**Background**

Small joinery and sign shops cut quarter sheets (610 x 1220 mm) of plywood, hardwood and plastic by hand or send them out. They want a three-axis CNC router on its own stand that one person can run. We build woodworking machines, 200 of this one a year. The control cabinet is a separate project. It stands on the machine's left and must unplug from it.

**Goals**

- Travel 610 mm across, 1220 mm along and 200 mm up and down.
- 2.2 kW at the cutter, up to 24,000 rpm, all shift; quarter-inch shanks.
- Cutting force 250 N in any direction.
- Rapid moves of at least 150 mm/s.
- Position within 0.3 mm over the full length.
- Stock up to 80 mm thick passes under the whole head; 100 kg may lie on the table.
- Work can be clamped without drilling the table.

**Constraints**

- Floor space at most 2.0 x 1.15 m, everything included.
- Work surface 750 to 950 mm above the floor.
- Machine and stand at most 360 kg. Two people roll it into place, and it must then stand firm on an uneven floor.
- Supply 230 V, single phase, 20 A.
- Indoors, in wood dust and chips.
- With the power off, the head must not sink.
- Works cost at most €6,500 without the cabinet; tooling for this product at most €20,000.
- Our largest machining table takes work 2 m long. Two fitters build each machine.

# The design

**What the brief comes down to**

The hard case is 250 N sideways at the collet with the head right down. The collet then hangs 275 mm below the bridge's middle, so the guides see 250 x 0.275 = 69 N m. Drives must push 250 N and still accelerate, the floor space limits the layout, and the cost aim rules out servos and castings.

**Decisions**

1. **The bridge moves and the table stands still.** A moving table 1200 long with 1220 of travel sweeps 2420 mm, more than the 2.0 m allowed. A travelling gantry needs only its own depth beyond the work.

2. **A welded base on a bolted stand.** A cast bed needs patterns for only 200 a year. Box tube needs none. The base is 1590 mm long, so it fits the machining table whole. After stress relief, the bars under the Y rails and the strips under the table are milled in one clamping, which makes table and rails parallel. The stand's frames bolt together and stand on levelling casters rated 250 kg each. The spoilboard ends up 842 mm above the floor.

3. **Y rails under the table's edges.** They lie 670 apart, inside a 750 mm table, so most chips fall past them. Saddles reach outward to the uprights, and a beam under the table joins them.

4. **One Y screw, in the middle.** Two screws need a second motor and have to be kept square to each other. With one, a 250 N cut at the side gives 250 x 0.305 = 76 N m of racking. If one saddle took it all, its carriages, 114 apart, would see 670 N each, which size 20 carriages, rated above 10 kN, carry easily.
   - The 16 mm screw has a 13.6 mm core and 1350 mm between its supports. Its first whirl is near 1400 rpm; 80% of that is 1125 rpm.
   - With a 10 mm lead, 169 mm/s needs 1014 rpm. That is the top feed.
   - Rolled C7 screws err by about 0.05 mm in 300, or 0.2 mm over 1220. Ground screws would be better, but cost more than the 0.3 mm target justifies.

5. **Steppers, coupled straight to the screws.** Belts would shorten the machine, but the in-line motors fit: 1760 mm long over the Y hood and about 1030 wide over the X motor and its plug. Thrust is 2π x torque x 0.9 / lead, and falls above 340 rpm.

| Axis | Motor | Lead | Thrust at 169 mm/s | Need |
|---|---|---|---|---|
| Y | 4.5 N m | 10 | 853 N | 250 N cut; 600 N left for about 73 kg |
| X | 3 N m | 10 | 569 N | 250 N cut; 319 N left for about 24 kg |
| Z | 2.5 N m | 5 | 361 N after nut drag | 121 N weight |

   Z keeps its full 2.7 kN up to 28 mm/s, which covers plunging.

6. **A 5 mm lead, and a Z brake as well.** Slide and payload, 12.3 kg, turn the screw back with 12.3 x 9.81 x 0.005 / 2π = 0.096 N m. The preloaded nut's drag (at least 0.06) and the motor's detent (0.09) hold 0.15. A 10 mm lead would give 0.19 N m, and the head would sink. But the nut's drag fades with wear, and the detent's 0.09 alone would let the head down on hands at the collet. So the Z motor has a power-off brake of 1 N m behind it, ten times the slide's pull. It adds cost, 40 mm of height and two cores in the motor's lead. With it a 10 mm lead would hold too, but 5 mm halves the brake's load and doubles the thrust for plunging.

7. **An extruded bridge, 160 x 80.** Counting only its 5 mm walls, 250 N at mid-span bends it about 0.013 mm over 766 mm with hinged ends. Its X rails lie 120 apart, with the screw between them. At the lowest collet position the lower rail sees 250 x 335 / 120 = 700 N.

8. **Z rails on the fixed plate, carriages on the slide.** Rails on the slide would leave more room below, but would lengthen the slide and add over 1 kg for the Z motor to lift. The fixed plate's foot hangs 99 mm above the spoilboard, which still passes 80 mm stock.

9. **A water-cooled 80 mm spindle.** An air-cooled one blows dust about. This one loses 390 W to the water; a radiator with three fans sheds 36 W/K, so the water runs 11 K above the room. Two pinch screws hold the spindle, so its height can be reset.

10. **A slotted table under a strip spoilboard.** Three extruded planks carry T-slots at 50 pitch. Seven MDF strips leave 10 mm gaps over six of the slots, so clamps go in with the spoilboard on.

**Leads and water in the dust**

Two drag chains of 60 mm radius carry leads and hoses, one beside the left side tube and one behind the bridge. The cabinet's six plugs go into the underside of a closed, gasketed box on the left. Its second earth lead latches onto a pin on the side tube, behind the box. The water joints stand outside it in an open, drained tray. Earth wires bond the left upright, the X tray, the Z plate and the spindle clamp.

**How the pieces are made at 200 a year**

- *Stand and base:* S235 tube, angle and bar, sawn; plates laser-cut; welded, then powder coated. Threads that must line up are tapped after welding.
- *Planks, bridge, saddles, spindle clamp:* 6063-T6 extrusions. Their dies are the main tooling. Seats get milling stock in the section.
- *Uprights:* 6061-T6 billet, 60 thick, milled hollow from outside. This wastes metal, but a casting needs patterns and the same seats milled afterwards.
- *Head plates, brackets, blocks:* 6061-T6, milled; related seats and bores share a set-up.
- *Trims, hood, trays, chain bracket, socket box:* steel sheet, laser-cut and bent.
- *Spoilboard:* routed MDF.
- *Bought:* rails, screws, bearings, couplers, motors, spindle, chains, casters, pump, radiator, switches.

**Assembly and service**

1. Bolt the stand together and lay four rubber pads on it.
2. On the coated base, press the Y rails against their milled shoulders. Build the Y screw on the bench, hang it under the centre tube and add its motor.
3. Fit saddles from above, the beam and the radiator from below, then bolt the base to the stand.
4. Fit the table and spoilboard. Slot nuts slide in from the open rear.
5. Dowel the uprights to the saddles, lay the bridge in their notches, and add the X axis.
6. Build the Z guide on the bench and dowel it on. Add its drive and the spindle.
7. Fit trays, chains, pump and leads; close the covers.

On each axis the second row of carriages is tightened last, on its rail. Every carriage and nut has a grease nipple that a gun can reach.

**Check against the brief**

- Travel 610 x 1220 x 200: met. Z has 202 from stop to stop; with exactly 200, what the controller keeps clear of the stops would be missed. That leaves 1 mm at each end, as on X. The last 35 mm of Y lie past the table's rear edge. The last 21 mm of Z would put the collet nut into the spoilboard, so the touch-off puck sets a limit in the controller there.
- 2.2 kW, 24,000 rpm, quarter-inch shanks: met by the spindle's rating and an ER20 collet. Cooling through a full shift: to be tested.
- 250 N cutting force: met by the drives, on Z up to about 165 mm/s. Give at the cutter: to be worked out, then tested.
- Rapids: met, 169 mm/s against 150.
- 0.3 mm: to be tested. The screw alone may use 0.2, plus 0.014 for each kelvin it warms, and the motors have no encoders. If the total passes 0.3, the controller must correct the screw's error, or a ground screw go in.
- 80 mm stock: met, 99 mm.
- 100 kg on the table: met for strength. The centre tube alone would see about 45 MPa; S235 yields at 235. At mid-length the load sags the three tubes by 0.1 to 0.5 mm, depending on how firmly their ends are held; to be measured. Above 0.3, the two outer tubes must be deeper.
- Clamping without drilling: met, by the six slots in the spoilboard's gaps and one open slot along each side of it.
- Floor space: met, 1.76 x 1.03 m of 2.0 x 1.15, without the cabinet. Whether the limit includes it must be asked of the brief's author.
- Surface height: met, 842 mm, within 750 to 950.
- Mass: met by a piece-by-piece sum of about 320 kg, of 360 allowed; the program's 280 is a rougher estimate. To be weighed.
- Rolling and levelling: met for load. Four casters carry 1000 kg, against about 420 with stock on the table, and each has a levelling foot. Firmness in rapids: to be tested; if the machine rocks, its rubber pads must be stiffer.
- Supply: 3.3 kW, about 16 A at a power factor of 0.9; to be measured. Plain single-phase inverters fall below 0.72, which would take over 20 A, so the cabinet's needs power-factor correction.
- Unplugging the cabinet: met. Six sockets part by hand, and so does the second earth lead, which would need a tool if it were screwed to the frame. On the cabinet's side this lead ends in the latching socket that fits the frame's pin.
- Dust: to be tested. Carriages have seals, but there are no bellows. Wipers on the nuts and a dust shoe aren't in the model yet and must be added.
- Head stays up: met by calculation, with 1 N m from the brake against 0.096. Without it a new nut and the detent would hold, at 0.15, but not a worn nut. To be tested under vibration.
- Cost and tooling: not costed. Parts, labour and five extrusion dies must be priced against €6,500 and €20,000 before release. Steppers, rolled screws, one Y drive and no castings serve them; the Z brake doesn't.
- Machining table and two fitters: the base fits, at 1.59 m; bench-built groups suit two people. Build time: to be tested.

Other trade-offs: the X screw's motor end, 5 N, rides on the motor's bearings; the Z screw hangs free below its nut; X and Z have only 1 mm of overrun before their stops, so the controller's limits must be proved at full feed.

design.py (build123d, millimetres) builds the pieces and their assembly, and ends with product, the parts list, where each made piece names the folder of its shop programs. Its other words: bodies: what moves as one, the first standing still; joins: how the copies of a body hold; joints: a tree, each at 0 in the pose drawn; stops: copies that meet at the end of a range; loops: pins that close a linkage; couples: gears, screws, belts and cables; cables: drawn only; order: each copy with the way it comes from, and how far; show: about six seconds of the product at work; carries: the load of its use; yearly: how many are made in a year; spec: the ratings, loads, sizes and flows of such a product; drives: what moves each axis; tools: tool points with their payload; unit: two parts of one bought reducer or screw. Part 1 of 4:

FILE: design.py
"""Three-axis CNC router, 610 x 1220 x 200, with a 2.2 kW spindle, on its stand.

X runs across the table, Y along it from the stand's front face, Z up from the floor.
Bridge and head pieces take their sizes from the middle of the bridge's front face.
"""
import math
from functools import cache

from build123d import *


UP, DOWN, LEFT, RIGHT, FRONT, REAR = (0, 0, 1), (0, 0, -1), (-1, 0, 0), (1, 0, 0), (0, -1, 0), (0, 1, 0)
SIDES = (-1, 1)
HANGING = (Align.CENTER, Align.CENTER, Align.MAX)

# ---- Metric screws, by thread size
PITCH = {3: 0.5, 4: 0.7, 5: 0.8, 6: 1, 8: 1.25, 10: 1.5, 12: 1.75}
CORE = {3: 2.5, 4: 3.3, 5: 4.2, 6: 5, 8: 6.8, 10: 8.5, 12: 10.2}
CLEARANCE = {3: 3.4, 4: 4.5, 5: 5.5, 6: 6.6, 8: 9, 10: 11, 12: 13.5}
COUNTERBORE = {4: 8, 5: 9.5, 6: 11, 8: 14, 10: 17}
CAP_HEAD = {3: (5.5, 2.5), 4: (7, 3), 5: (8.5, 4), 6: (10, 5), 8: (13, 6), 10: (16, 8), 12: (18, 10)}  # ISO 4762: head, key
BUTTON_HEAD = {3: (5.7, 2), 4: (7.6, 2.5), 5: (9.5, 3)}  # ISO 7380: head, key
DOWEL_D, DOWEL_L, DOWEL_DEEP = 6, 20, 12  # ISO 2338 m6, pressed into one piece
DOWEL_FIT, DOWEL_FLOAT, DOWEL_SEAT = 6.03, 2, 11  # the other piece slips on with a hole and a slot
LEAD_IN = 0.5

# ---- Profile rail, size 20, with standard narrow carriages
RAIL_W, RAIL_H, RAIL_WAIST, RAIL_PITCH, RAIL_SINK = 20, 17.5, 14.6, 60, 8.5
BLOCK_L, BLOCK_W, BLOCK_STEEL, BLOCK_GAP, GUIDE_H, BLOCK_THREAD = 77.5, 44, 50.5, 4.6, 30, 6
BLOCK_HOLES = [(a * 18, b * 16) for a in SIDES for b in SIDES]  # along, across
CARRIAGE_PORT = (BLOCK_L / 2, 0, 25)
SHOULDER_H, SHOULDER_PLAY = 3, 0.5  # every rail lies against a milled shoulder, and so does one row of carriages on each axis

# ---- Ball screws of size 16, with their nuts, end bearings and couplers
LEAD = {"Y": 10, "X": 10, "Z": 5}
# Slide and payload, 12.3 kg, turn the Z screw back with 0.096 N m at most. Without power, 0.15 N m hold it: the preloaded nut's drag and the motor's detent. Once the nut is worn, the brake holds it.
Z_NUT_DRAG, Z_DETENT, Z_BRAKE = (0.06, 0.1), 0.09, 1
NUT_L = {5: 40, 10: 47}  # by lead, without the flange
SCREW_D, JOURNAL_D, JOURNAL_L, DRIVE_D, DRIVE_L, FLOAT_L = 16, 12, 41, 10, 15, 11.5
NUT_D, NUT_FLANGE_D, NUT_FLANGE_T, NUT_FLATS, NUT_PCD = 28, 48, 10, 40, 38
NIPPLE_THREAD, NIPPLE_H, NIPPLE_TURN, GREASE_WAY = 5.5, 10.5, 60, 25  # DIN 71412, M6; the Z nut's is angled, and turned to point past the spindle's plug
NUT_HOLES = [(NUT_PCD / 2 * math.cos(math.radians(a)), NUT_PCD / 2 * math.sin(math.radians(a))) for a in (0, 45, 135, 180, 225, 315)]
NUT_BORE = NUT_D + 0.5  # room to align the nut
STACK_L, BEARING_D, BEARING_W, LOCK_NUT_L = 28, 28, 8, 12  # two 7001 bearings between collars
FK_SIDE, FK_PILOT, FK_FLANGE_T, FK_L, FK_PCD = 44, 36, 10, 27, 44  # FK12 flange unit
FK_SEAT = FK_FLANGE_T - FK_L / 2
FK_HOLES = [(a * FK_PCD / 2 / math.sqrt(2), b * FK_PCD / 2 / math.sqrt(2)) for a in SIDES for b in SIDES]
BK_W, BK_CENTRE, BK_H, BK_SHOULDER, BK_CROWN, BK_L, BF_L = 60, 25, 43, 32.5, 35, 25, 20  # BK12 and BF12 blocks
BK_HOLES, BF_HOLES = [(a * 23, b * 6.5) for a in SIDES for b in SIDES], [(a * 23, 0) for a in SIDES]
SMALL_COUPLER, LARGE_COUPLER = (25, 30, 12, 3), (40, 45, 16, 5)  # diameter, length, hub, clamping screw

# ---- Stepper motors: flange, hole pitch, hole, pilot, shaft, shaft length, front cap, rear cap, room for screw heads
NEMA = {23: (56.4, 47.14, 5.1, 38.1, 8, 21, 5, 10, 4.8), 34: (86, 69.6, 6.5, 73, 14, 37, 9, 20, 7)}
MOTOR_HOLES = {n: [(a * s[1] / 2, b * s[1] / 2) for a in SIDES for b in SIDES] for n, s in NEMA.items()}
X_MOTOR_L, Y_MOTOR_L, Z_MOTOR_L = 112, 80, 82
BRAKE_D, BRAKE_L = 54, 40  # behind the Z motor; the motor's screws pass beside it

# ---- Stand
STAND_W, STAND_L, STAND_H = 870, 1630, 605
LEG, TOP_TUBE_H, STAND_WALL, STAND_R, CAP_T, VENT_D = 100, 60, 2.5, 6, 10, 5
CASTER_H, CASTER_X, CASTER_TOP, CASTER_TOP_T, CASTER_PITCH = 85, 300, 73, 5, 58
CASTER_HOLES = [(a * CASTER_PITCH / 2, b * CASTER_PITCH / 2) for a in SIDES for b in SIDES]
CASTER_PLATE_L, CASTER_PLATE_T = 200, 8
CASTER_PLATE_X = (STAND_W - CASTER_PLATE_L) / 2
LEG_X, LEG_Z = (STAND_W - LEG) / 2, CASTER_H + CASTER_PLATE_T
LEG_L, SPAN = STAND_H - CAP_T - LEG_Z, STAND_W - 2 * LEG
FRAME_Y = (LEG / 2, STAND_L - LEG / 2)
BRACE_W, BRACE_H, BRACE_Z = LEG, 40, 200  # the long low rails
FLANGE_W, FLANGE_H, FLANGE_T, FLANGE_VENT, RAIL_PAD_T = LEG, 100, 10, 11, 20
FLANGE_HOLES = [(a * 37, b * 37) for a in SIDES for b in SIDES]
BRACE_Y = LEG + RAIL_PAD_T + FLANGE_T
BRACE_L = STAND_L - 2 * BRACE_Y

# ---- Base
MIDDLE_Y = STAND_L / 2
PLATE_T, PLATE_GAP, PLATE_Y = 10, 50, 20
PLATE_FOOT_Z, PLATE_EAR_Z, PLATE_TOP_Z, ARCH_Z, ARCH_TOP_Z = 612, 675, 779, 639, 661
PLATE_EAR_X, PLATE_SIDE_X, PLATE_FOOT_X, ARCH_X, SHOULDER_R = 420, 372, 300, 285, 88
END_Y = (PLATE_Y + PLATE_T + PLATE_GAP / 2, STAND_L - PLATE_Y - PLATE_T - PLATE_GAP / 2)
TUBE_Y = PLATE_Y + 2 * PLATE_T + PLATE_GAP
TUBE_L = STAND_L - 2 * TUBE_Y
TUBE_W, TUBE_H, TUBE_WALL, TUBE_R, SKIM = 80, 40, 5, 8, 0.5
Y_RAIL_X, Y_RAIL_Z, Y_RAIL_L, Y_RAIL_HOLES = 335, 713, 1440, 24
RAIL_BAR_W, RAIL_BAR_L, RAIL_BAR_T, RAIL_BAR_STOCK = 30, 1400, 4, 4  # welded on each side tube; its stock takes up the tube's bow
SIDE_Z = Y_RAIL_Z - RAIL_BAR_T - TUBE_W
TABLE_TUBE_X, TABLE_TUBE_Z = 200, 732
SEAT_W, SEAT_L, SEAT_T, SEAT_STOCK = 60, 32, 10, 2  # the screw's two supports hang on milled seats
CENTRE_H = TUBE_H - SEAT_T
CROSS_W, CROSS_H, CROSS_Y = 60, 30, (380, 830, 1330)
CROSS_L = 2 * Y_RAIL_X - TUBE_H
PAD_D, PAD_H, PAD_X = 48, 35, 395
ANGLE_W, ANGLE_H, ANGLE_T, ANGLE_X, ANGLE_Z = 60, 40, 6, 360, STAND_H + PAD_H
TRIM_T, TRIM_W, TRIM_SET_BACK, TRIM_END_Z, TRIM_SCREW_Z = 2, 49, 4, 650, 665
TIE, TIE_PITCH = 12, 150  # bars that join each pair of end plates and bear the trim
TIE_SCREWS = [(a * x, 29) for x in (62, 145) for a in SIDES]  # from the Y screw; they draw the rear pair of plates onto spacers
HOOD_W, HOOD_L, HOOD_H, HOOD_T, HOOD_EAR, HOOD_EAR_H = 94, 150, 90, 1.5, 22, 66
HOOD_HOLES = [(a * 61, z) for a in SIDES for z in (-28, 10)]  # from the Y screw
Y_SCREW_Z = TABLE_TUBE_Z - BK_CENTRE
Y_SHOULDER_Y, Y_SCREW_L, Y_DRIVE_L, Y_SCREW_HOLE = 1480, 1325, 48, 40
BK_Y, BF_Y = Y_SHOULDER_Y + STACK_L / 2, Y_SHOULDER_Y - Y_SCREW_L - 1 - BF_L / 2
Y_MOTOR_Y = STAND_L - PLATE_Y
MOTOR_PLAY = 1  # round its pilot, so that the Y motor can be set true to the screw
BUMPER_D, BUMPER_L, BUMPER_STUD, Y_BUMPER_X = 20, 10, 18, 150
SWITCH_L, SWITCH_W, SWITCH_T, SWITCH_GAP, Z_SWITCH_GAP = 36, 18, 18, 2, 3  # the gaps that are left to the targets
SWITCH_HOLES = [(4, a * 5.25) for a in SIDES]
Y_SWITCH_X, Y_SWITCH_CLIP = -110, (-190, 665)

# ---- Table
TABLE_Y, TABLE_L, TABLE_Z, TABLE_T = 68, 1200, 817, 30
TABLE_MID = TABLE_Y + TABLE_L / 2
PLANK_W, PLANK_WALL, PLANK_WEB, SKIRT_T, SKIRT_H = 250, 3, 14, 4, 9
SLOT_PITCH, SLOT_W, SLOT_LIP, SLOT_ROOM, SLOT_DEEP = 50, 8.2, 4.5, 16, 12.2  # for slot 8 nuts
TONGUE_L, TONGUE_H, TONGUE_PLAY = 4, 8, 0.3
PLANK_SCREWS, PLANK_SINK = (-450, -150, 150, 450), 20
STRIP_W, STRIP_L, STRIP_SCREWS, STRIP_SINK, STRIP_STOCK = 50, 1140, (-540, -300, 0, 300, 540), 7, 5  # milled level with the rails' seats
STRIP_T = TABLE_Z - TABLE_T - TABLE_TUBE_Z - TUBE_H
TABLE_CAP_T, TABLE_CAP_H, NOTCH_W, NOTCH_DEEP, CAP_SCREW_DOWN = 3, 38, 9, 13, 20  # at the front; nuts and T-bolts slide in at the open rear
CAP_SCREWS = (-350, -150, 0, 150, 350)
MDF_T, MDF_W, MDF_EDGE_W, MDF_Y, MDF_R, MDF_SINK = 25, 90, 60, 72, 8, 10
MDF_L = TABLE_Y + TABLE_L - MDF_Y
MDF_X = [2 * SLOT_PITCH * k for k in range(-3, 4)]
MDF_SCREWS = [88 + 265 * k for k in range(5)]  # from the front end

HEAD_X, X_TRAVEL, Y_TRAVEL, Z_TRAVEL, Z_TO_STOP = -12, 610, 1220, 200, 2
X_OVERRUN, Y_OVERRUN, Z_OVERRUN = 1, 5, 1  # from each end of the work area to its stop
SADDLE_Y, SADDLE_L = 235, 200
Y_TO_STOP = SADDLE_Y - SADDLE_L / 2 - TUBE_Y - BUMPER_L
X_TO_STOP = X_TRAVEL / 2 + X_OVERRUN
X_RANGE = (-X_TO_STOP - HEAD_X, X_TO_STOP - HEAD_X)
Y_RANGE = (-Y_TO_STOP, Y_TRAVEL + 2 * Y_OVERRUN - Y_TO_STOP)  # the last 40 take the spindle past the table, to work the ends of boards
Z_RANGE = (Z_TO_STOP - Z_TRAVEL - 2 * Z_OVERRUN, Z_TO_STOP)  # down to 3 over the bare table; over the spoilboard the touch-off puck sets the controller's limit

# ---- Gantry. The saddle's sizes count from the middle of its rail's seat.
Y_BLOCKS = (-57, 57)  # their nipples reach out of the saddle
SADDLE_IN, SADDLE_LEG, SADDLE_OUT, SADDLE_TOP, SADDLE_BOTTOM = -53, 27, 43, 55, -27
SADDLE_FOOT, SADDLE_SOLE, SADDLE_TOE, SADDLE_WEDGE = 15, -5, 108, (20, 10)
BLOCK_SEAT, FOOT_SEAT = SADDLE_LEG - 3, SADDLE_OUT + 2.5
BEAM_T, BEAM_L = 16, 2 * (Y_RAIL_X - SADDLE_LEG)
BEAM_Z = Y_RAIL_Z + SADDLE_BOTTOM
BEAM_SCREW_X, BEAM_SCREWS = Y_RAIL_X + (SADDLE_IN - SADDLE_LEG) / 2, (-70, 0, 70)
HOUSING_W, HOUSING_L, HOUSING_H = 64, 44, 41
GREASE_WAY_Y = -(HOUSING_L + NUT_FLANGE_T) / 2
HOUSING_HOLES = [(a * 25, b * 14) for a in SIDES for b in SIDES]
UPRIGHT_X, UPRIGHT_Y, UPRIGHT_Z, UPRIGHT_T = 383, 145, Y_RAIL_Z + SADDLE_FOOT, 60
UPRIGHT_FOOT, UPRIGHT_DEEP, UPRIGHT_KNEE, KNEE_R, NAPE_R, CROWN_R = 200, 302, 150, 240, 50, 36
UPRIGHT_WALL, RIM, FOOT_RIM, NECK_RIM, RIB_T, RIB_H, POCKET_R, CUTTER_R = 10, 14, 36, 24, 10, 20, 9, 11
RIBS = [((0, 125), (260, 125)), ((40, 215), (300, 215)), ((100, 0), (108, 125)), ((108, 125), (165, 215)), ((165, 215), (165, 290))]
FOOT_BOLTS, FOOT_DOWELS = [(30, 20), (30, 60), (30, 170)], [(11, 40), (11, 180)]  # across, along
WAY_X, WAY_Y, WAY_W, WAY_L = 32, 139, 32, 34  # cable way through the left foot
COVER_T, COVER_SET_BACK, SOCKET_HOLE, SOCKET_AT = 2, 1.5, 16.2, (260, 345)
COVER_SCREWS = [(7, 10), (96, 7), (178, 7), (200, 108), (240, 195), (295, 280), (295, 400), (258, 442), (239, 330), (195, 282), (126, 264), (58, 195), (17, 118)]
BRIDGE_Y, BRIDGE_D, BRIDGE_H, THROAT, BRIDGE_WALL, BRIDGE_R = 286, 80, 160, 200, 5, 4
BRIDGE_Z = TABLE_Z + THROAT + BRIDGE_H / 2
SEAT_U, SEAT_V, UPRIGHT_H = BRIDGE_Y + BRIDGE_D - UPRIGHT_Y, TABLE_Z + THROAT - UPRIGHT_Z, BRIDGE_Z + BRIDGE_H / 2 - UPRIGHT_Z
END_T, END_FRONT, END_REAR, END_R, END_PLAY = 15, -52, 92, 30, 0.5
END_X = UPRIGHT_X + UPRIGHT_T + COVER_T - END_T
BRIDGE_BOLTS = [(y, z) for y in (20, 60) for z in (-60, 60)]
WEB_Z, WEB_T, RECESS_H, RECESS_D = 34, 8, 26, 6
END_SCREWS = [(y, z) for y in (26, 86) for z in (-WEB_Z, WEB_Z)]
END_DOWELS, BRIDGE_STOCK = [(67, z) for z in (-WEB_Z, WEB_Z)], 1
NECK_SCREW_X, ACCESS_D = UPRIGHT_X + 23, 14
X_RAIL_Z, X_RAIL_L, X_RAIL_HOLES, X_BLOCKS = 60, 770, 13, (-39, 39)
X_SHOULDER_Z = X_RAIL_Z - RAIL_W / 2
BAR_W, BAR_T, BAR_LIP, BAR_NECK = 12, 6, 3, 6
X_SCREW_Y = -21
X_SHOULDER_X = END_X + END_T + FK_SEAT - STACK_L / 2
X_COUPLER_X = -END_X - END_T + NEMA[23][5] - SMALL_COUPLER[2]  # this end of the screw, 5 N, rides on the motor's bearings
X_SCREW_L = X_SHOULDER_X - X_COUPLER_X - SMALL_COUPLER[1] + SMALL_COUPLER[2] - DRIVE_L
STOP_D, STOP_H, STOP_Y = 15, 12, 15
X_BUFFER_D, X_BUFFER_L, X_BUFFER_STUD, X_BUFFER_Z = 12, 6, 5, 89

# ---- Head
HEAD_W, X_PLATE_T, X_PLATE_Z, X_GROOVE = 148, 16, (-82, 116), (32, 7)
X_PLATE_Y = -GUIDE_H - X_PLATE_T
EDGE_Y = X_PLATE_Y + X_PLATE_T / 2
X_LAND, X_LAND_FROM = 64, 20  # two lands on the back, between the carriages
GUARD_HOLES = (-65, -47, 64, 98)  # spare threads in the right edge
BRACKET_T, BRACKET_EAR, BRACKET_H, BRACKET_SCREWS = 12, 42, 30, (-34, 34)
LUG_X, LUG_REAR, LUG_Z, LUG_FOOT, LUG_TOE, LUG_SCREWS, X_SWITCH_Y = (-94, -82), 88, (83, 115), 16, -34, (-64, -44), 75
STOP_X = [x + a * (X_BUFFER_L + X_TO_STOP + STOP_D / 2) for x, a in zip(LUG_X, SIDES)]
X_TARGET = (STOP_X[0], X_SWITCH_Y - SWITCH_L / 4)  # the home switch has a screw head of its own, which nothing strikes
Z_PLATE_T, Z_PLATE_Z, Z_PLATE_CORNER = 15, (-156, 335), 22
Z_PLATE_Y = X_PLATE_Y - Z_PLATE_T
Z_PLATE_SCREWS = [(a * 27, z) for a in SIDES for z in (-67, -31)]
CLAMP_SCREW_X = 23
Z_PLATE_WAYS = [(a * CLAMP_SCREW_X, -133) for a in SIDES]  # a key reaches the clamp's upper screws through these
SHOE_SCREWS = [(a * 23, -146) for a in SIDES]  # for a dust shoe's bracket
Z_PLATE_TIES, Z_PLATE_DOWELS = [(a * 27, 101) for a in SIDES], [(0, -60), (0, 101)]
Z_RAIL_X, Z_RAIL_Z, Z_RAIL_L, Z_RAIL_HOLES, Z_BLOCKS = 52, 26, 360, 6, (86, 165)
Z_LAND, Z_LAND_Z, SLIDE_LAND = Z_RAIL_X - RAIL_W / 2, (-152, 206), Z_RAIL_X - BLOCK_W / 2
GUN_GROOVE, GUN_GROOVE_R, GUN_GROOVE_END = (18, 3.5), 6, Z_BLOCKS[0] - BLOCK_L / 2  # a grease gun's way to the lower carriages
SLIDE_T, SLIDE_Z, TOWER_W, TOWER_TOP, TOWER_FRONT, TOWER_R, TOWER_ROOT_R, Z_GROOVE = 15, (2, 205), 52, 233, -120, 10, 7, (20, 9)
SLIDE_BACK = Z_PLATE_Y - GUIDE_H
SLIDE_Y = SLIDE_BACK - SLIDE_T
Z_SCREW_Y, Z_SCREW_L, NUT_SEAT_L = -90, 274, 47
BEARING_BLOCK_W, BEARING_BLOCK_FRONT, BEARING_BLOCK_Z, BEARING_BLOCK_SCREWS = 70, -125, (262, 284), (-28, 28)
Z_SHOULDER_Z = BEARING_BLOCK_Z[0] - FK_SEAT - STACK_L / 2
MOUNT_W, MOUNT_FRONT, MOUNT_T, MOUNT_WALL, MOUNT_SCREWS = 64, -122, 8, 11, [(a * 22, 308) for a in SIDES]
KEY_W, KEY_H, KEY_L, KEY_Z, KEY_SINK, KEYWAY = 8, 7, 56, 292, 4, (8.03, 3.3)  # DIN 6885 A: one key lines up bearing block and motor bracket
Z_STOP_H, Z_STOP = 12, (-16, TOWER_TOP - NUT_SEAT_L + Z_RANGE[0] - STOP_D / 2)
Z_BUFFER_BORE, Z_BUFFER_D, Z_BUFFER_L = 18, 29, BEARING_BLOCK_Z[0] - FK_FLANGE_T - TOWER_TOP - NUT_FLANGE_T - Z_RANGE[1]
STRIKER_W, STRIKER_TAB, STRIKER_WAIST, STRIKER_T, STRIKER_FOOT, STRIKER_H, STRIKER_REACH = 20, (-16, -3), (-5, 7), 2, 17, 21, 23
STRIKER_HOLES = [(a * 5, -11.5) for a in SIDES]
Z_STRIKER_X, Y_STRIKER_Y, Z_SWITCH_X = 44, 158, 47
Y_SWITCH_Z = BEAM_Z + STRIKER_H + SWITCH_GAP + SWITCH_W / 2
X_SWITCH_Z = BRIDGE_H / 2 + 6 + SWITCH_GAP + SWITCH_W / 2  # over the head of its M6 target
Z_SWITCH_Z = SLIDE_Z[1] + Z_RANGE[1] + STRIKER_H + Z_SWITCH_GAP + SWITCH_W / 2
SPINDLE_D, SPINDLE_L, SPINDLE_Y, SPINDLE_Z, NOSE_L, SHAFT_D, SHAFT_L = 80, 218, -173, -17, 12, 25, 52
COLLET_NUT_D, COLLET_NUT_L, COLLET_NUT_Z = 34, 26, -60  # ER20, M25 x 1.5
WATER_PORTS, PORT_H, PLUG_AT, PLUG_H = [(-17, -22), (17, -22)], 24, (0, 6), 52
CLAMP_W, CLAMP_H, CLAMP_FRONT, CLAMP_CORNER, CLAMP_SLIT = 108, 85, -52, (18, 24), 2
CLAMP_BACK = SLIDE_Y - SPINDLE_Y
FIN_PITCH, FIN_DEEP, FIN_COUNT, FIN_FIRST = 5, 1.2, 16, -25
PINCH_X, PINCH_SEAT, PINCH_Z = 46.5, -27, (19, 65)
CLAMP_SCREWS = [(a * CLAMP_SCREW_X, z) for a in SIDES for z in (16, 65)]

# ---- Drag chains, trays, sockets and cooling
LINK_PITCH, LINK_W, LINK_H, LINK_SIDE, LINK_BAR, LINK_BEND, LINK_PLAY, CHAIN_R = 46, 64, 36, 6, 3, 45, 3, 60
LINK_END_L, LINK_END_HOLES, LINK_SEAT = 42, [(31, a * 12) for a in SIDES], LINK_H / 2 + 1.5
X_LINKS, X_CHAIN_X, X_CHAIN_Y, X_CHAIN_Z = 12, -42, 126, 26
Y_LINKS, Y_CHAIN_X, Y_CHAIN_FIXED, Y_CHAIN_MOVING = 18, -408, 815, 216
Y_CHAIN_Z = Y_RAIL_Z + SADDLE_SOLE - LINK_SEAT - 2 * CHAIN_R
HOSE, LOOM, FINE, WIRE, ABREAST = 8, 6, 4, 3, 9.5  # hoses and spindle lead; motor and trunk leads; switch leads; earth wires
THICK, THIN = ABREAST / 2, -ABREAST / 2
TRAY_T = 2
X_TRAY_L, X_TRAY_W, X_TRAY_H, X_TRAY_LIP, X_TRAY_SCREWS = 750, 84, 40, 18, (-340, -170, 0, 170, 340)
X_TRAY_Z = X_CHAIN_Z - LINK_SEAT - TRAY_T
Y_TRAY_Y, Y_TRAY_L, Y_TRAY_W, Y_TRAY_H, Y_TRAY_LIP = 170, 770, 92, 140, 62
Y_TRAY_X, Y_TRAY_Z = -Y_RAIL_X - TUBE_H / 2, Y_CHAIN_Z - LINK_SEAT - TRAY_T
Y_TRAY_SCREWS, Y_TRAY_SCREW_Z = [290 + 210 * k for k in range(4)], 670
UNION_X, UNION_Y, UNION_D = (-424, -392), 908, 14  # the water's joints stand in the open tray
DRAINS, DRAIN_D = [(Y_CHAIN_X, y) for y in (300, 500, 700, 884)], 9
# The socket box is shut all round. Its sizes count from the middle of its back: x to the front, y up, z out from the side tube
BOX_Y, BOX_Z, BOX_L, BOX_H, BOX_D, BOX_T, SEAM = 1155, 606, 270, 100, 59, 1.5, 0.2
SOCKETS_X, SOCKET_D = [93] + [51 - 36 * k for k in range(5)], 20
POSTS, POST_L, POST_STUD = [(a * 120, b * 36) for b in (1, -1) for a in SIDES], 60, 10
BOX_EARTH = [(85 - 35 * k, 39) for k in range(3)]
GLAND_D, GLAND_THREAD, GLAND_H, FRONT_GLAND_Y, BACK_GLAND = 32, 10, 30, 8, (-75, -8)
FRONT_WAYS = ((0, -6, HOSE), (0, 1, WIRE), (-7.5, 0.5, LOOM), (7.5, 0.5, LOOM), (0, 7, LOOM))  # x, y and diameter of each lead
BACK_WAYS = ((-6, 0, LOOM), (5, 0, FINE), (3, 6, FINE), (3, -6, FINE))
LID_PLAY, LID_H, GASKET_W, GASKET_T = 4, 13, 6, 4
LID_L, LID_W = (size + 2 * (LID_PLAY + BOX_T) for size in (BOX_L, BOX_H))
FRAME_EARTH, UPRIGHT_EARTH, X_TRAY_EARTH = (1400, 655), [(105, 84), (106, 100)], (-290, -220, -140)
Z_PLATE_EARTH, CLAMP_EARTH, TAG_L = (-25, 190), (-38, 58), 14
PLUG_W, Z_PLUG_W, PLUG_L = 9.6, 13.8, 24  # a mated pair in a motor's lead; the Z motor's has two more poles, for the brake
SHELF_T, SHELF_X, SHELF_REAR, SHELF_TONGUE, SHELF_FLANGE, SHELF_WING = 5, (-120, -5), 160, -72, 42, (44, 26)
SHELF_Z = X_CHAIN_Z + 2 * CHAIN_R - LINK_SEAT - SHELF_T
SHELF_SCREWS, SHELF_SCREW_Z = (-60, -18), 154
BOARD_L, BOARD_W, BOARD_T, BOARD_HOLE, BOARD_AT, SPACER_H = 66, 56, 1.6, 3.2, (56, 76), 6
BOARD_HOLES = [(a * 28.5, b * 23.5) for a in SIDES for b in SIDES]
PUMP_W, PUMP_H, PUMP_L, PUMP_Y, STRAPS_Y, U_BOLT_D, U_BOLT_L, STRAP_T = 76, 74, 130, 405, (365, 428), 6, 132, 3
U_BOLT_W = BRACE_W + U_BOLT_D + 2
# The spindle loses 390 W at its rating; three fans shed 36 W/K, which keeps the water 11 K over the room.
RADIATOR_X, RADIATOR_EARS, RADIATOR_T, RADIATOR_TANKS, FAN, FAN_T, FANS = -180, (-48, 48), 30, (16, 26), 120, 25, 3
FAN_Y, FAN_HOLES, FAN_THREAD = [(k - (FANS - 1) / 2) * (FAN + 1) for k in range(FANS)], [(a * 52.5, b * 52.5) for a in SIDES for b in SIDES], 6
CLIP_X, CLIP_REACH = (-280, -260, -300), 9
RADIATOR_Y = (CROSS_Y[0] + CROSS_Y[1]) / 2


# ======== Features and sections that many pieces share

def seats(out, points):
    """Places on a face whose outward normal is out: holes and screws run along -z from them."""
    return [Location(Plane(origin=p, z_dir=out)) for p in points]


def frame(origin, x, z):
    return Location(Plane(origin=origin, x_dir=x, z_dir=z))


def evenly(count, pitch=RAIL_PITCH):
    return [(k - (count - 1) / 2) * pitch for k in range(count)]


def both(half):
    return (-half, half)


def block(x, y, z, mode=Mode.ADD):
    with Locations((sum(x) / 2, sum(y) / 2, sum(z) / 2)):
        Box(abs(x[1] - x[0]), abs(y[1] - y[0]), abs(z[1] - z[0]), mode=mode)


def disc(d, z0, z1, mode=Mode.ADD):
    with Locations((0, 0, (z0 + z1) / 2)):
        Cylinder(d / 2, abs(z1 - z0), mode=mode)


def drill(out, points, d, depth):
    with Locations(*seats(out, points)):
        Cylinder(d / 2, depth, align=HANGING, mode=Mode.SUBTRACT)


def tap(out, points, m, depth, blind=False):
    drill(out, points, m, depth)
    if blind:
        drill(out, points, CORE[m], depth + 3 * PITCH[m])


def counterbore(out, points, m, depth, sink):
    drill(out, points, CLEARANCE[m], depth)
    drill(out, points, COUNTERBORE[m], sink)


def bore(out, point, d, depth):
    """A seat with a lead-in chamfer."""
    drill(out, [point], d, depth)
    with Locations(*seats(out, [point])):
        Cone(d / 2, d / 2 + LEAD_IN, LEAD_IN, align=HANGING, mode=Mode.SUBTRACT)


def ream(out, points, point_angle=140, d=DOWEL_D, depth=DOWEL_DEEP):
    """Blind dowel holes, with the drill's point."""
    for point, seat in zip(points, seats(out, points)):
        bore(out, point, d, depth)
        with Locations(seat * Pos(0, 0, -depth)):
            Cone(0, d / 2, d / 2 / math.tan(math.radians(point_angle / 2)), align=HANGING, mode=Mode.SUBTRACT)


def slot(out, point, along, length, width, depth):
    """A slot with round ends and a lead-in chamfer."""
    face = Plane(origin=point, x_dir=along, z_dir=out)
    with BuildSketch() as outline:
        SlotOverall(length, width)
    with BuildSketch() as mouth:
        SlotOverall(length + 2 * LEAD_IN, width + 2 * LEAD_IN)
    extrude(face * outline.sketch, amount=-depth, mode=Mode.SUBTRACT)
    extrude(face * mouth.sketch, amount=-LEAD_IN, taper=45, mode=Mode.SUBTRACT)


def slip_on_dowels(out, points, through=0):
    """A reamed hole for the first dowel, blind or through that thickness, and for the second a slot that points at it."""
    first, second = points
    if through:
        bore(out, first, DOWEL_FIT, through)
    else:
        ream(out, [first], d=DOWEL_FIT, depth=DOWEL_SEAT)
    slot(out, second, Vector(second) - Vector(first), DOWEL_FIT + DOWEL_FLOAT, DOWEL_FIT, DOWEL_SEAT)


def rounded(corners, holes=()):
    """A section from corners (x, y) or (x, y, radius), less holes given in the same way."""
    with BuildSketch() as section:
        Polygon(*[c[:2] for c in corners], align=None)
        for x, y, radius in [c for c in corners if len(c) == 3]:
            fillet(section.vertices().sort_by_distance((x, y, 0))[0], radius)
        for hole in holes:
            add(rounded(hole), mode=Mode.SUBTRACT)
    return section.sketch


def folded(points, t, radius):
    """The section of bent sheet. The points trace one face; the metal lies on their left."""
    ways = [(Vector(b) - Vector(a)).normalized() for a, b in zip(points, points[1:])]
    near, far = [], []
    for point, a, b in zip(points, ways[:1] + ways, ways + ways[-1:]):
        mitre = Vector(point) + Vector(-a.Y - b.Y, a.X + b.X) * (t / (1 + a.dot(b)))
        turn = a.cross(b).Z
        near.append((*point, radius + t * (turn > 0)) if abs(turn) > 0.01 else point)
        far.append((mitre.X, mitre.Y, radius + t * (turn < 0)) if abs(turn) > 0.01 else (mitre.X, mitre.Y))
    return rounded(near + far[::-1])


def mirrored(corners, across=0):
    """The same corners on the other side of an axis, in the order that continues an outline."""
    return [tuple(-v if k == across else v for k, v in enumerate(c)) for c in reversed(corners)]


def box_tube(plane, w, h, wall, radius, length):
    with BuildSketch(plane) as section:
        RectangleRounded(w, h, radius)
        RectangleRounded(w - 2 * wall, h - 2 * wall, radius - wall, mode=Mode.SUBTRACT)
    extrude(section.sketch, amount=length / 2, both=True)


# ======== Stand

@cache
def make_stand_leg():
    with BuildPart() as leg:
        box_tube(Plane.XY, LEG, LEG, STAND_WALL, STAND_R, LEG_L)
    return leg.part


@cache
def make_top_tube():
    with BuildPart() as tube:
        box_tube(Plane.YZ, LEG, TOP_TUBE_H, STAND_WALL, STAND_R, SPAN)
        drill(DOWN, [(0, 0, -TOP_TUBE_H / 2)], VENT_D, STAND_WALL)  # weld vent
    return tube.part


@cache
def make_bottom_tube():
    with BuildPart() as tube:
        box_tube(Plane.YZ, LEG, LEG, STAND_WALL, STAND_R, SPAN)
        drill(DOWN, [(0, 0, -LEG / 2)], VENT_D, STAND_WALL)  # weld vent
    return tube.part


@cache
def make_leg_cap():
    with BuildPart() as cap:
        with BuildSketch():
            RectangleRounded(LEG, LEG, STAND_R)
        extrude(amount=CAP_T / 2, both=True)
        tap(UP, [(PAD_X - LEG_X, END_Y[0] - FRAME_Y[0], CAP_T / 2)], 10, CAP_T)
    return cap.part


@cache
def make_caster_plate():
    with BuildPart() as plate:
        with BuildSketch():
            RectangleRounded(CASTER_PLATE_L, LEG, STAND_R)
        extrude(amount=CASTER_PLATE_T)
        tap(DOWN, [(CASTER_X - CASTER_PLATE_X + x, y, 0) for x, y in CASTER_HOLES], 6, CASTER_PLATE_T)
    return plate.part


@cache
def make_rail_pad():
    with BuildPart() as pad:
        with BuildSketch():
            RectangleRounded(FLANGE_W, FLANGE_H, STAND_R)
        extrude(amount=RAIL_PAD_T)
        tap(UP, [(x, y, RAIL_PAD_T) for x, y in FLANGE_HOLES], 8, RAIL_PAD_T)
    return pad.part


@cache
def make_rail_flange():
    with BuildPart() as flange:
        with BuildSketch():
            RectangleRounded(FLANGE_W, FLANGE_H, STAND_R)
            Circle(FLANGE_VENT / 2, mode=Mode.SUBTRACT)  # weld vent
        extrude(amount=FLANGE_T)
        drill(UP, [(x, y, FLANGE_T) for x, y in FLANGE_HOLES], CLEARANCE[8], FLANGE_T)
    return flange.part


@cache
def make_stand_rail():
    with BuildPart() as rail:
        box_tube(Plane.XZ, BRACE_W, BRACE_H, STAND_WALL, STAND_R, BRACE_L)
    return rail.part


# ======== Base. End plates stand about the Y screw, with their front face at y = 0.

@cache
def end_plate_outline():
    side = [(ARCH_X, ARCH_Z), (PLATE_FOOT_X, PLATE_FOOT_Z, 8), (PLATE_EAR_X, PLATE_FOOT_Z, 10), (PLATE_EAR_X, PLATE_EAR_Z, 10),
            (PLATE_SIDE_X, PLATE_EAR_Z, 14), (PLATE_SIDE_X, PLATE_TOP_Z, SHOULDER_R)]
    arch_r = (ARCH_X ** 2 + (ARCH_TOP_Z - ARCH_Z) ** 2) / (2 * (ARCH_TOP_Z - ARCH_Z))
    with BuildSketch() as outline:
        add(rounded(side + mirrored(side)))
        with BuildSketch(mode=Mode.SUBTRACT):
            with BuildLine():
                RadiusArc((-ARCH_X, ARCH_Z), (ARCH_X, ARCH_Z), arch_r)
                Line((-ARCH_X, ARCH_Z), (ARCH_X, ARCH_Z))
            make_face()
        fillet([outline.vertices().sort_by_distance((a * ARCH_X, ARCH_Z, 0))[0] for a in SIDES], 12)
    return Plane.XZ * Pos(0, -Y_SCREW_Z) * outline.sketch


@cache
def make_front_plate():
    with BuildPart() as plate:
        extrude(end_plate_outline(), amount=PLATE_T, dir=REAR)
    return plate.part


@cache
def make_inner_plate():
    with BuildPart() as plate:
        extrude(end_plate_outline(), amount=PLATE_T, dir=REAR)
        drill(FRONT, [(0, 0, 0)], Y_SCREW_HOLE, PLATE_T)
        drill(FRONT, [(x, 0, z) for x, z in TIE_SCREWS], CLEARANCE[8], PLATE_T)
        tap(FRONT, [(x, 0, BEAM_Z - BEAM_T / 2 - Y_SCREW_Z) for x in both(Y_BUMPER_X)], 6, PLATE_T)
        tap(FRONT, [(Y_SWITCH_X - x, 0, Y_SWITCH_Z + z - Y_SCREW_Z) for x, z in SWITCH_HOLES], 3, PLATE_T)
        tap(FRONT, [(Y_SWITCH_CLIP[0], 0, Y_SWITCH_CLIP[1] - Y_SCREW_Z)], 4, PLATE_T)
    return plate.part


@cache
def make_motor_plate():
    with BuildPart() as plate:
        extrude(end_plate_outline(), amount=PLATE_T, dir=REAR)
        drill(FRONT, [(0, 0, 0)], NEMA[34][3] + 2 * MOTOR_PLAY, PLATE_T)  # NEMA 34 face
        tap(FRONT, [(x, 0, z) for x, z in MOTOR_HOLES[34]], 6, PLATE_T)
        tap(FRONT, [(x, 0, z) for x, z in HOOD_HOLES], 4, PLATE_T)
        tap(FRONT, [(x, 0, z) for x, z in TIE_SCREWS], 8, PLATE_T)
    return plate.part


@cache
def make_side_tube():
    def side(points):
        return [(-TUBE_H / 2, y - MIDDLE_Y, z - SIDE_Z - TUBE_W / 2) for y, z in points]
    with BuildPart() as tube:
        box_tube(Plane.XZ, TUBE_H, TUBE_W, TUBE_WALL, TUBE_R, TUBE_L)
        tap(UP, [(0, y, TUBE_W / 2) for y in evenly(Y_RAIL_HOLES)], 5, TUBE_WALL)  # in line with the rail bar: 9 of thread in all
        tap(LEFT, side([(y, Y_TRAY_SCREW_Z) for y in Y_TRAY_SCREWS] + [(BOX_Y - x, BOX_Z + y) for x, y in POSTS[:2]]), 5, TUBE_WALL)
        tap(LEFT, side([(BOX_Y - x, BOX_Z + y) for x, y in BOX_EARTH]), 4, TUBE_WALL)
        tap(LEFT, side([FRAME_EARTH]), 6, TUBE_WALL)
    return tube.part


@cache
def make_rail_bar():
    """The rail's seat at z = 0, its shoulder at -x."""
    with BuildPart() as bar:
        block(both(RAIL_BAR_W / 2), both(RAIL_BAR_L / 2), (-RAIL_BAR_T, 0))
        block((-RAIL_BAR_W / 2, -RAIL_W / 2), both(RAIL_BAR_L / 2), (0, SHOULDER_H))
        tap(UP, [(0, y, 0) for y in evenly(Y_RAIL_HOLES)], 5, RAIL_BAR_T)
    return bar.part


def strip_bearer(high):
    with BuildPart() as tube:
        box_tube(Plane.XZ, TUBE_W, high, TUBE_WALL, TUBE_R, TUBE_L)
        tap(UP, [(0, TABLE_MID + y - MIDDLE_Y, high / 2) for y in STRIP_SCREWS], 5, TUBE_WALL)
    return tube.part


@cache
def make_table_tube():
    return strip_bearer(TUBE_H)


@cache
def make_centre_tube():
    return strip_bearer(CENTRE_H)


Y_SUPPORT_HOLES = [(x, BK_Y + y) for x, y in BK_HOLES] + [(x, BF_Y + y) for x, y in BF_HOLES]


@cache
def make_support_seat():
    """Its milled face at z = 0. The BK12 takes all four holes, the BF12 one row."""
    with BuildPart() as seat:
        block(both(SEAT_W / 2), both(SEAT_L / 2), (0, SEAT_T))
        tap(DOWN, [(x, y, 0) for x, y in BK_HOLES], 6, SEAT_T)
    return seat.part


@cache
def make_plate_tie():
    with BuildPart() as tie:
        block(both(TIE / 2), both(PLATE_GAP / 2), both(TIE / 2))
    return tie.part


@cache
def make_cross_tube():
    with BuildPart() as tube:
        box_tube(Plane.YZ, CROSS_W, CROSS_H, TUBE_WALL, TUBE_R, CROSS_L)
        tap(DOWN, [(RADIATOR_X + x, 0, -CROSS_H / 2) for x in RADIATOR_EARS], 5, TUBE_WALL)
        tap(DOWN, [(x, 0, -CROSS_H / 2) for x in CLIP_X], 4, TUBE_WALL)
    return tube.part


@cache
def make_foot_angle():
    with BuildPart() as angle:
        with BuildSketch(Plane.XZ):
            Polygon((0, 0), (ANGLE_W, 0), (ANGLE_W, ANGLE_T), (ANGLE_T, ANGLE_T), (ANGLE_T, ANGLE_H), (0, ANGLE_H), align=None)
        extrude(amount=PLATE_GAP / 2, both=True)
        drill(UP, [(PAD_X - ANGLE_X, 0, ANGLE_T)], CLEARANCE[10], ANGLE_T)
        tap(RIGHT, [(ANGLE_T, 0, TRIM_SCREW_Z - ANGLE_Z)], 4, ANGLE_T)
    return angle.part


TRIM_X, TRIM_H = PLATE_SIDE_X - TRIM_SET_BACK, PLATE_TOP_Z - TRIM_SET_BACK - TRIM_END_Z


@cache
def make_end_trim():
    section = folded([(TRIM_X, -TRIM_H), (TRIM_X, 0), (-TRIM_X, 0), (-TRIM_X, -TRIM_H)], TRIM_T, SHOULDER_R - TRIM_SET_BACK - TRIM_T)
    with BuildPart() as trim:
        extrude(Plane.XZ * section, amount=TRIM_W / 2, both=True)
        for a in SIDES:
            drill((a, 0, 0), [(a * TRIM_X, 0, TRIM_SCREW_Z - TRIM_END_Z - TRIM_H)], CLEARANCE[4], TRIM_T)
    return trim.part


@cache
def make_motor_hood():
    """About the Y motor's face. Open below for air and the lead."""
    t, half, bend = HOOD_T, HOOD_W / 2, 2 * HOOD_T
    low, body_end = half - HOOD_H, HOOD_L - 2 * bend
    with BuildPart() as hood:
        extrude(Plane.XZ * folded([(half, low), (half, half), (-half, half), (-half, low)], t, t), amount=body_end, dir=REAR)
        extrude(Plane.YZ * folded([(HOOD_L, low), (HOOD_L, half), (body_end, half)], t, t), amount=half - bend, both=True)
        block(both(half), (0, 2 * bend), (low, low + HOOD_EAR_H + bend), Mode.SUBTRACT)  # bend reliefs
        ear = extrude(Pos(0, 0, low) * folded([(half - t, 2 * bend), (half - t, 0), (half + HOOD_EAR, 0)], t, t), amount=HOOD_EAR_H, dir=UP)
        mirror(ear, Plane.YZ)
        drill(FRONT, [(x, 0, z) for x, z in HOOD_HOLES], CLEARANCE[4], t)
    return hood.part


# ======== Table

@cache
def make_levelling_strip():
    with BuildPart() as strip:
        block(both(STRIP_W / 2), both(STRIP_L / 2), (0, STRIP_T))
        counterbore(UP, [(0, y, STRIP_T) for y in STRIP_SCREWS], 5, STRIP_T, STRIP_SINK)
        tap(UP, [(0, y, STRIP_T) for y in PLANK_SCREWS], 6, STRIP_T)
    return strip.part


def plank_section(edge):
    """Outline and chambers. The centre plank has two tongues; an edge plank has a groove at -x and a skirt at +x."""
    half, top, mid, slots = PLANK_W / 2, TABLE_T, TABLE_T / 2, evenly(5, SLOT_PITCH)
    tee = [(SLOT_W / 2, top), (SLOT_W / 2, top - SLOT_LIP), (SLOT_ROOM / 2, top - SLOT_LIP), (SLOT_ROOM / 2, top - SLOT_DEEP)]
    face = [(x + u, v) for x in reversed(slots) for u, v in tee + mirrored(tee)]
    if edge:
        deep, high = TONGUE_L + TONGUE_PLAY, (TONGUE_H + TONGUE_PLAY) / 2
        right = [(half - SKIRT_T, 0), (half - SKIRT_T, -SKIRT_H), (half, -SKIRT_H), (half, 0), (half - 1, 1), (half, 2), (half, top, 1)]
        left = [(-half, top), (-half, mid + high), (deep - half, mid + high), (deep - half, mid - high), (-half, mid - high), (-half, 0)]
    else:
        right = [(half, 0), (half, mid - TONGUE_H / 2), (half + TONGUE_L, mid - TONGUE_H / 2, 1), (half + TONGUE_L, mid + TONGUE_H / 2, 1), (half, mid + TONGUE_H / 2), (half, top)]
        left = mirrored(right)
    step = top - SLOT_DEEP - PLANK_WALL
    wall = [(SLOT_ROOM / 2 + PLANK_WALL, top - PLANK_WALL, 1), (SLOT_ROOM / 2 + PLANK_WALL, step), (PLANK_WEB / 2, step - 3), (PLANK_WEB / 2, PLANK_WALL, 1)]
    chambers = [[(x + u, *v) for u, *v in wall] + [(x + SLOT_PITCH + u, *v) for u, *v in mirrored(wall)] for x in slots[:-1]]
    for a in SIDES:
        end = half - SKIRT_T - TONGUE_L * (edge and a < 0)
        chambers.append([(a * (slots[-1] + u), *v) for u, *v in wall] + [(a * end, PLANK_WALL, 1), (a * end, top - PLANK_WALL, 1)])
    return right + face + left, chambers


def plank(edge):
    centre = PLANK_W * edge
    with BuildPart() as board:
        extrude(Plane.XZ * rounded(*plank_section(edge)), amount=TABLE_L / 2, both=True)
        counterbore(UP, [((TABLE_TUBE_X - centre) * edge, y, TABLE_T) for y in PLANK_SCREWS], 6, TABLE_T, PLANK_SINK)
        for a in SIDES if edge else SIDES[:1]:  # an edge plank serves either side
            tap((0, a, 0), [(x - centre, a * TABLE_L / 2, TABLE_T - CAP_SCREW_DOWN) for x in CAP_SCREWS if abs(x - centre) < PLANK_W / 2], 5, 12, blind=True)
    return board.part


@cache
def make_centre_plank():
    return plank(edge=False)


@cache
def make_edge_plank():
    return plank(edge=True)


@cache
def make_table_cap():
    with BuildPart() as cap:
        with BuildSketch():
            with Locations((0, -TABLE_CAP_H / 2)):
                RectangleRounded(3 * PLANK_W, TABLE_CAP_H, 2)
            with GridLocations(SLOT_PITCH, 1, 13, 1):
                SlotOverall(2 * NOTCH_DEEP, NOTCH_W, rotation=90, mode=Mode.SUBTRACT)
            with Locations(*[(x, -CAP_SCREW_DOWN) for x in CAP_SCREWS]):
                Circle(CLEARANCE[5] / 2, mode=Mode.SUBTRACT)
        extrude(amount=TABLE_CAP_T)
    return cap.part


def spoilboard(left, right):
    with BuildPart() as strip:
        extrude(rounded([(left, 0, MDF_R), (right, 0, MDF_R), (right, MDF_L), (left, MDF_L)]), amount=MDF_T, dir=UP)
        counterbore(UP, [(0, y, MDF_T) for y in MDF_SCREWS], 5, MDF_T, MDF_SINK)
    return strip.part


@cache
def make_spoilboard_strip():
    return spoilboard(-MDF_W / 2, MDF_W / 2)


@cache
def make_left_spoilboard_strip():
    return spoilboard(MDF_W / 2 - MDF_EDGE_W, MDF_W / 2)


@cache
def make_right_spoilboard_strip():
    return spoilboard(-MDF_W / 2, MDF_EDGE_W - MDF_W / 2)


# ======== Gantry

def saddle_section():
    """As extruded, with stock on its three seats and on the carriages' shoulder."""
    return [(SADDLE_IN, SADDLE_BOTTOM - SKIM), (-SADDLE_LEG, SADDLE_BOTTOM - SKIM), (-SADDLE_LEG, GUIDE_H - SHOULDER_H, 2), (SKIM - BLOCK_W / 2, GUIDE_H - SHOULDER_H),
            (SKIM - BLOCK_W / 2, GUIDE_H - SKIM), (SADDLE_LEG, GUIDE_H - SKIM, 2),
            (SADDLE_LEG, SADDLE_SOLE, 5), (SADDLE_TOE - SADDLE_WEDGE[0], SADDLE_SOLE), (SADDLE_TOE, SADDLE_SOLE + SADDLE_WEDGE[1], 4), (SADDLE_TOE, SADDLE_FOOT + SKIM),
            (SADDLE_OUT, SADDLE_FOOT + SKIM, 2), (SADDLE_OUT, SADDLE_TOP, 6), (SADDLE_IN, SADDLE_TOP, 10)]


def on_saddle(points, z):
    """Points of the upright's foot, in the saddle's sizes."""
    return [(UPRIGHT_X - Y_RAIL_X + x, UPRIGHT_Y - SADDLE_Y + y, z) for x, y in points]


SADDLE_BLOCK_HOLES = [(x, y + along) for y in Y_BLOCKS for along, x in BLOCK_HOLES]
BLOCK_SINK, FOOT_SINK = 5.5, 10.5


def saddle_body(shoulder):
    along = both(SADDLE_L)
    with BuildPart() as saddle:
        extrude(Plane.XZ * rounded(saddle_section()), amount=SADDLE_L / 2, both=True)
        block((SADDLE_IN, -SADDLE_LEG), along, (SADDLE_BOTTOM - 1, SADDLE_BOTTOM), Mode.SUBTRACT)  # beam seat
        block((-shoulder, BLOCK_SEAT), along, (GUIDE_H - SHOULDER_H, GUIDE_H), Mode.SUBTRACT)  # carriage seat
        block((FOOT_SEAT, SADDLE_TOE), along, (SADDLE_FOOT, SADDLE_FOOT + 1), Mode.SUBTRACT)  # upright seat
        counterbore(UP, [(x, y, SADDLE_TOP) for x, y in SADDLE_BLOCK_HOLES], 5, SADDLE_TOP - GUIDE_H, BLOCK_SINK)
        tap(DOWN, [(BEAM_SCREW_X - Y_RAIL_X, y, SADDLE_BOTTOM) for y in BEAM_SCREWS], 8, 20, blind=True)
        counterbore(DOWN, on_saddle(FOOT_BOLTS, SADDLE_SOLE), 10, SADDLE_FOOT - SADDLE_SOLE, FOOT_SINK)
        slip_on_dowels(UP, on_saddle(FOOT_DOWELS, SADDLE_FOOT), SADDLE_FOOT - SADDLE_SOLE)
    return saddle.part


@cache
def make_right_saddle():
    """Clear of its carriages' sides: the left saddle guides."""
    return saddle_body(BLOCK_SEAT)


Y_END_HOLES = [(Y_CHAIN_X + across, Y_CHAIN_MOVING + along) for along, across in LINK_END_HOLES]


@cache
def make_left_saddle():
    x, y, z = on_saddle([(WAY_X, WAY_Y)], SADDLE_FOOT)[0]
    with BuildPart() as saddle:
        add(mirror(saddle_body(BLOCK_W / 2), Plane.YZ, mode=Mode.PRIVATE))
        with BuildSketch(Plane.XY.offset(z)):  # cable way
            with Locations((-x, y)):
                RectangleRounded(WAY_W, WAY_L, 7)
        extrude(amount=SADDLE_SOLE - SADDLE_FOOT, mode=Mode.SUBTRACT)
        tap(DOWN, [(x + Y_RAIL_X, y - SADDLE_Y, SADDLE_SOLE) for x, y in Y_END_HOLES], 4, 8, blind=True)
    return saddle.part


BEAM_SINK, M6_SINK = 8.5, 6.5
Y_STRIKER = Pos(Y_SWITCH_X, Y_STRIKER_Y, BEAM_Z) * Rot(0, 0, 180)


@cache
def make_cross_beam():
    with BuildPart() as beam:
        block(both(BEAM_L / 2), both(SADDLE_L / 2), (-BEAM_T, 0))
        counterbore(DOWN, [(x, y, -BEAM_T) for x in both(BEAM_SCREW_X) for y in BEAM_SCREWS], 8, BEAM_T, BEAM_SINK)
        counterbore(DOWN, [(x, y, -BEAM_T) for x, y in HOUSING_HOLES], 6, BEAM_T, M6_SINK)
        drill(DOWN, [(0, GREASE_WAY_Y, -BEAM_T)], GREASE_WAY, BEAM_T)  # to the nut's nipple
        tap(UP, [(Y_STRIKER * Pos(x, y)).position - Vector(0, SADDLE_Y, BEAM_Z) for x, y in STRIKER_HOLES], 3, 8, blind=True)
    return beam.part


@cache
def make_nut_housing():
    """About the screw, with the nut's flange at -y."""
    foot = BEAM_Z - Y_SCREW_Z
    with BuildPart() as housing:
        block(both(HOUSING_W / 2), both(HOUSING_L / 2), (foot, foot + HOUSING_H))
        chamfer(housing.edges().filter_by(Axis.Y).group_by(Axis.Z)[-1], 6)
        bore(FRONT, (0, -HOUSING_L / 2, 0), NUT_BORE, HOUSING_L)
        tap(FRONT, [(x, -HOUSING_L / 2, z) for x, z in NUT_HOLES], 5, 12, blind=True)
        tap(DOWN, [(x, y, foot) for x, y in HOUSING_HOLES], 6, 12, blind=True)
    return housing.part

def upright_side(inset, foot, neck):
    """The upright from the side, drawn in by inset at its edges, by foot at its sole and by neck behind the bridge."""
    slant, rear_knee = inset * math.sqrt(2), UPRIGHT_DEEP - UPRIGHT_FOOT + UPRIGHT_KNEE
    return [(inset, foot), (UPRIGHT_FOOT - inset, foot), (UPRIGHT_FOOT - inset, UPRIGHT_KNEE + slant - inset, KNEE_R + inset),
            (UPRIGHT_DEEP - inset, rear_knee + slant - inset, NAPE_R - inset), (UPRIGHT_DEEP - inset, UPRIGHT_H - inset, CROWN_R - inset),
            (SEAT_U + neck, UPRIGHT_H - inset), (SEAT_U + neck, SEAT_V - inset, *[CUTTER_R] * (neck > 0)),
            (SEAT_V - inset - UPRIGHT_KNEE + slant, SEAT_V - inset), (inset, UPRIGHT_KNEE - slant + inset, KNEE_R - inset)]


def round_off(section, radius):
    """What a cutter of that radius reaches of each pocket in the section."""
    return [Face(f.outer_wire().offset_2d(-radius).offset_2d(radius)) for f in section.faces() if f.area > 10 * radius ** 2]


REBATE = END_REAR - BRIDGE_D


@cache
def make_right_upright():
    """About the front lower corner of its inner face; pocketed from outside."""
    outside, room = Plane.YZ.offset(UPRIGHT_T), rounded(upright_side(RIM, FOOT_RIM, NECK_RIM))
    neck_z = [SEAT_V + BRIDGE_H / 2 + z for z in both(WEB_Z)]
    with BuildSketch() as cells:
        add(room)
        for a, b in RIBS:
            SlotCenterPoint(((a[0] + b[0]) / 2, (a[1] + b[1]) / 2), b, RIB_T, mode=Mode.SUBTRACT)
    with BuildPart() as upright:
        extrude(Plane.YZ * rounded(upright_side(0, 0, 0)), amount=UPRIGHT_T, dir=RIGHT)
        extrude([outside * f for f in round_off(room, POCKET_R)], amount=UPRIGHT_T - UPRIGHT_WALL - RIB_H, dir=LEFT, mode=Mode.SUBTRACT)
        extrude([outside * f for f in round_off(cells.sketch, POCKET_R)], amount=UPRIGHT_T - UPRIGHT_WALL, dir=LEFT, mode=Mode.SUBTRACT)
        relief = CUTTER_R / math.sqrt(2) - 0.2  # frees the bridge's corner
        drill(RIGHT, [(UPRIGHT_T, SEAT_U - relief, SEAT_V + relief)], 2 * CUTTER_R, UPRIGHT_T)
        rebate = rounded([(SEAT_U - REBATE, SEAT_V), (SEAT_U + REBATE, SEAT_V, CUTTER_R), (SEAT_U + REBATE, UPRIGHT_H), (SEAT_U - REBATE, UPRIGHT_H)])
        extrude(outside * rebate, amount=END_T - COVER_T, dir=LEFT, mode=Mode.SUBTRACT)
        tap(RIGHT, [(END_X - UPRIGHT_X, BRIDGE_Y + END_SCREWS[-1][0] - UPRIGHT_Y, z) for z in neck_z], 4, 12, blind=True)
        tap(RIGHT, [(UPRIGHT_T, y, z) for y, z in COVER_SCREWS], 3, 8, blind=True)
        tap(DOWN, [(x, y, 0) for x, y in FOOT_BOLTS], 10, 23, blind=True)
        ream(DOWN, [(x, y, 0) for x, y in FOOT_DOWELS], point_angle=118)
        drill(FRONT, [(NECK_SCREW_X - UPRIGHT_X, SEAT_U, z) for z in neck_z], CLEARANCE[8], NECK_RIM)
        drill(REAR, [(NECK_SCREW_X - UPRIGHT_X, UPRIGHT_DEEP, z) for z in neck_z], ACCESS_D, RIM)
        with BuildSketch(Plane.YZ):  # cable window to the X tray
            with Locations((BRIDGE_Y + X_CHAIN_Y - UPRIGHT_Y, BRIDGE_Z + X_CHAIN_Z - UPRIGHT_Z)):
                RectangleRounded(WAY_L + 4, WAY_W, POCKET_R)
        extrude(amount=UPRIGHT_WALL, mode=Mode.SUBTRACT)
    return upright.part


BOARD_SEATS = [(BOARD_AT[0] + u, BOARD_AT[1] + v) for u, v in BOARD_HOLES]


@cache
def make_left_upright():
    with BuildPart() as upright:
        add(mirror(make_right_upright(), Plane.YZ, mode=Mode.PRIVATE))
        block((-UPRIGHT_T, WAY_W / 2 - WAY_X), (WAY_Y - WAY_L / 2, WAY_Y + WAY_L / 2), (0, FOOT_RIM + POCKET_R), Mode.SUBTRACT)  # cable way
        tap(LEFT, [(-UPRIGHT_WALL, y, z) for y, z in BOARD_SEATS], 3, 5.5, blind=True)
        tap(LEFT, [(-UPRIGHT_WALL - RIB_H, y, z) for y, z in UPRIGHT_EARTH], 4, 11, blind=True)
    return upright.part


@cache
def make_upright_cover():
    with BuildPart() as cover:
        with BuildSketch(Plane.YZ):
            add(rounded(upright_side(COVER_SET_BACK, COVER_SET_BACK, REBATE + 0.5)))
            with Locations(SOCKET_AT):
                Circle(SOCKET_HOLE / 2, mode=Mode.SUBTRACT)
            with Locations(*COVER_SCREWS):
                Circle(CLEARANCE[3] / 2, mode=Mode.SUBTRACT)
        extrude(amount=COVER_T)
    return cover.part


def bridge_section():
    """Outline and chambers as extruded, with stock on the rails' seats and shoulders. The inside is."""
    top, front, wall, room = BRIDGE_H / 2, -BRIDGE_STOCK, BRIDGE_WALL, BAR_LIP + BAR_T + 0.6
    tee = [(front, -BAR_NECK / 2), (BAR_LIP, -BAR_NECK / 2), (BAR_LIP, -BAR_W / 2 - 0.5), (room, -BAR_W / 2 - 0.5)]
    rib = [(0, WEB_Z + 4), (-SHOULDER_H, WEB_Z + 4), (-SHOULDER_H, X_SHOULDER_Z + SKIM), (front, X_SHOULDER_Z + SKIM)]
    half = [(RECESS_D, RECESS_H - 4), (0, RECESS_H), (0, WEB_Z), (1.5, WEB_Z + 2), *rib,
            *[(y, X_RAIL_Z + z) for y, z in tee + mirrored(tee, 1)], (front, top, BRIDGE_R),
            *[p for y in (20, 60) for p in ((y - 1, top), (y, top - 1), (y + 1, top))], (BRIDGE_D, top, BRIDGE_R)]
    low, high, node, boss, back = WEB_Z - WEB_T / 2, WEB_Z + WEB_T / 2, BRIDGE_D - 20, X_RAIL_Z - 11, BRIDGE_D - wall
    middle = [(RECESS_D + wall, low, 3), (node - 4, low), (node, low - 4), (back, low - 4, 3)]
    upper = [(wall, high + 2, 2), (wall + 4, high), (node - 4, high), (node, high + 4), (back, high + 4, 2), (back, boss, 2), (50, boss, 8),
             (50, top - wall, 3), (30, top - wall, 3), (30, boss, 8), (wall, boss, 2)]
    return half + mirrored(half, 1), [middle + mirrored(middle, 1), upper, mirrored(upper, 1)]
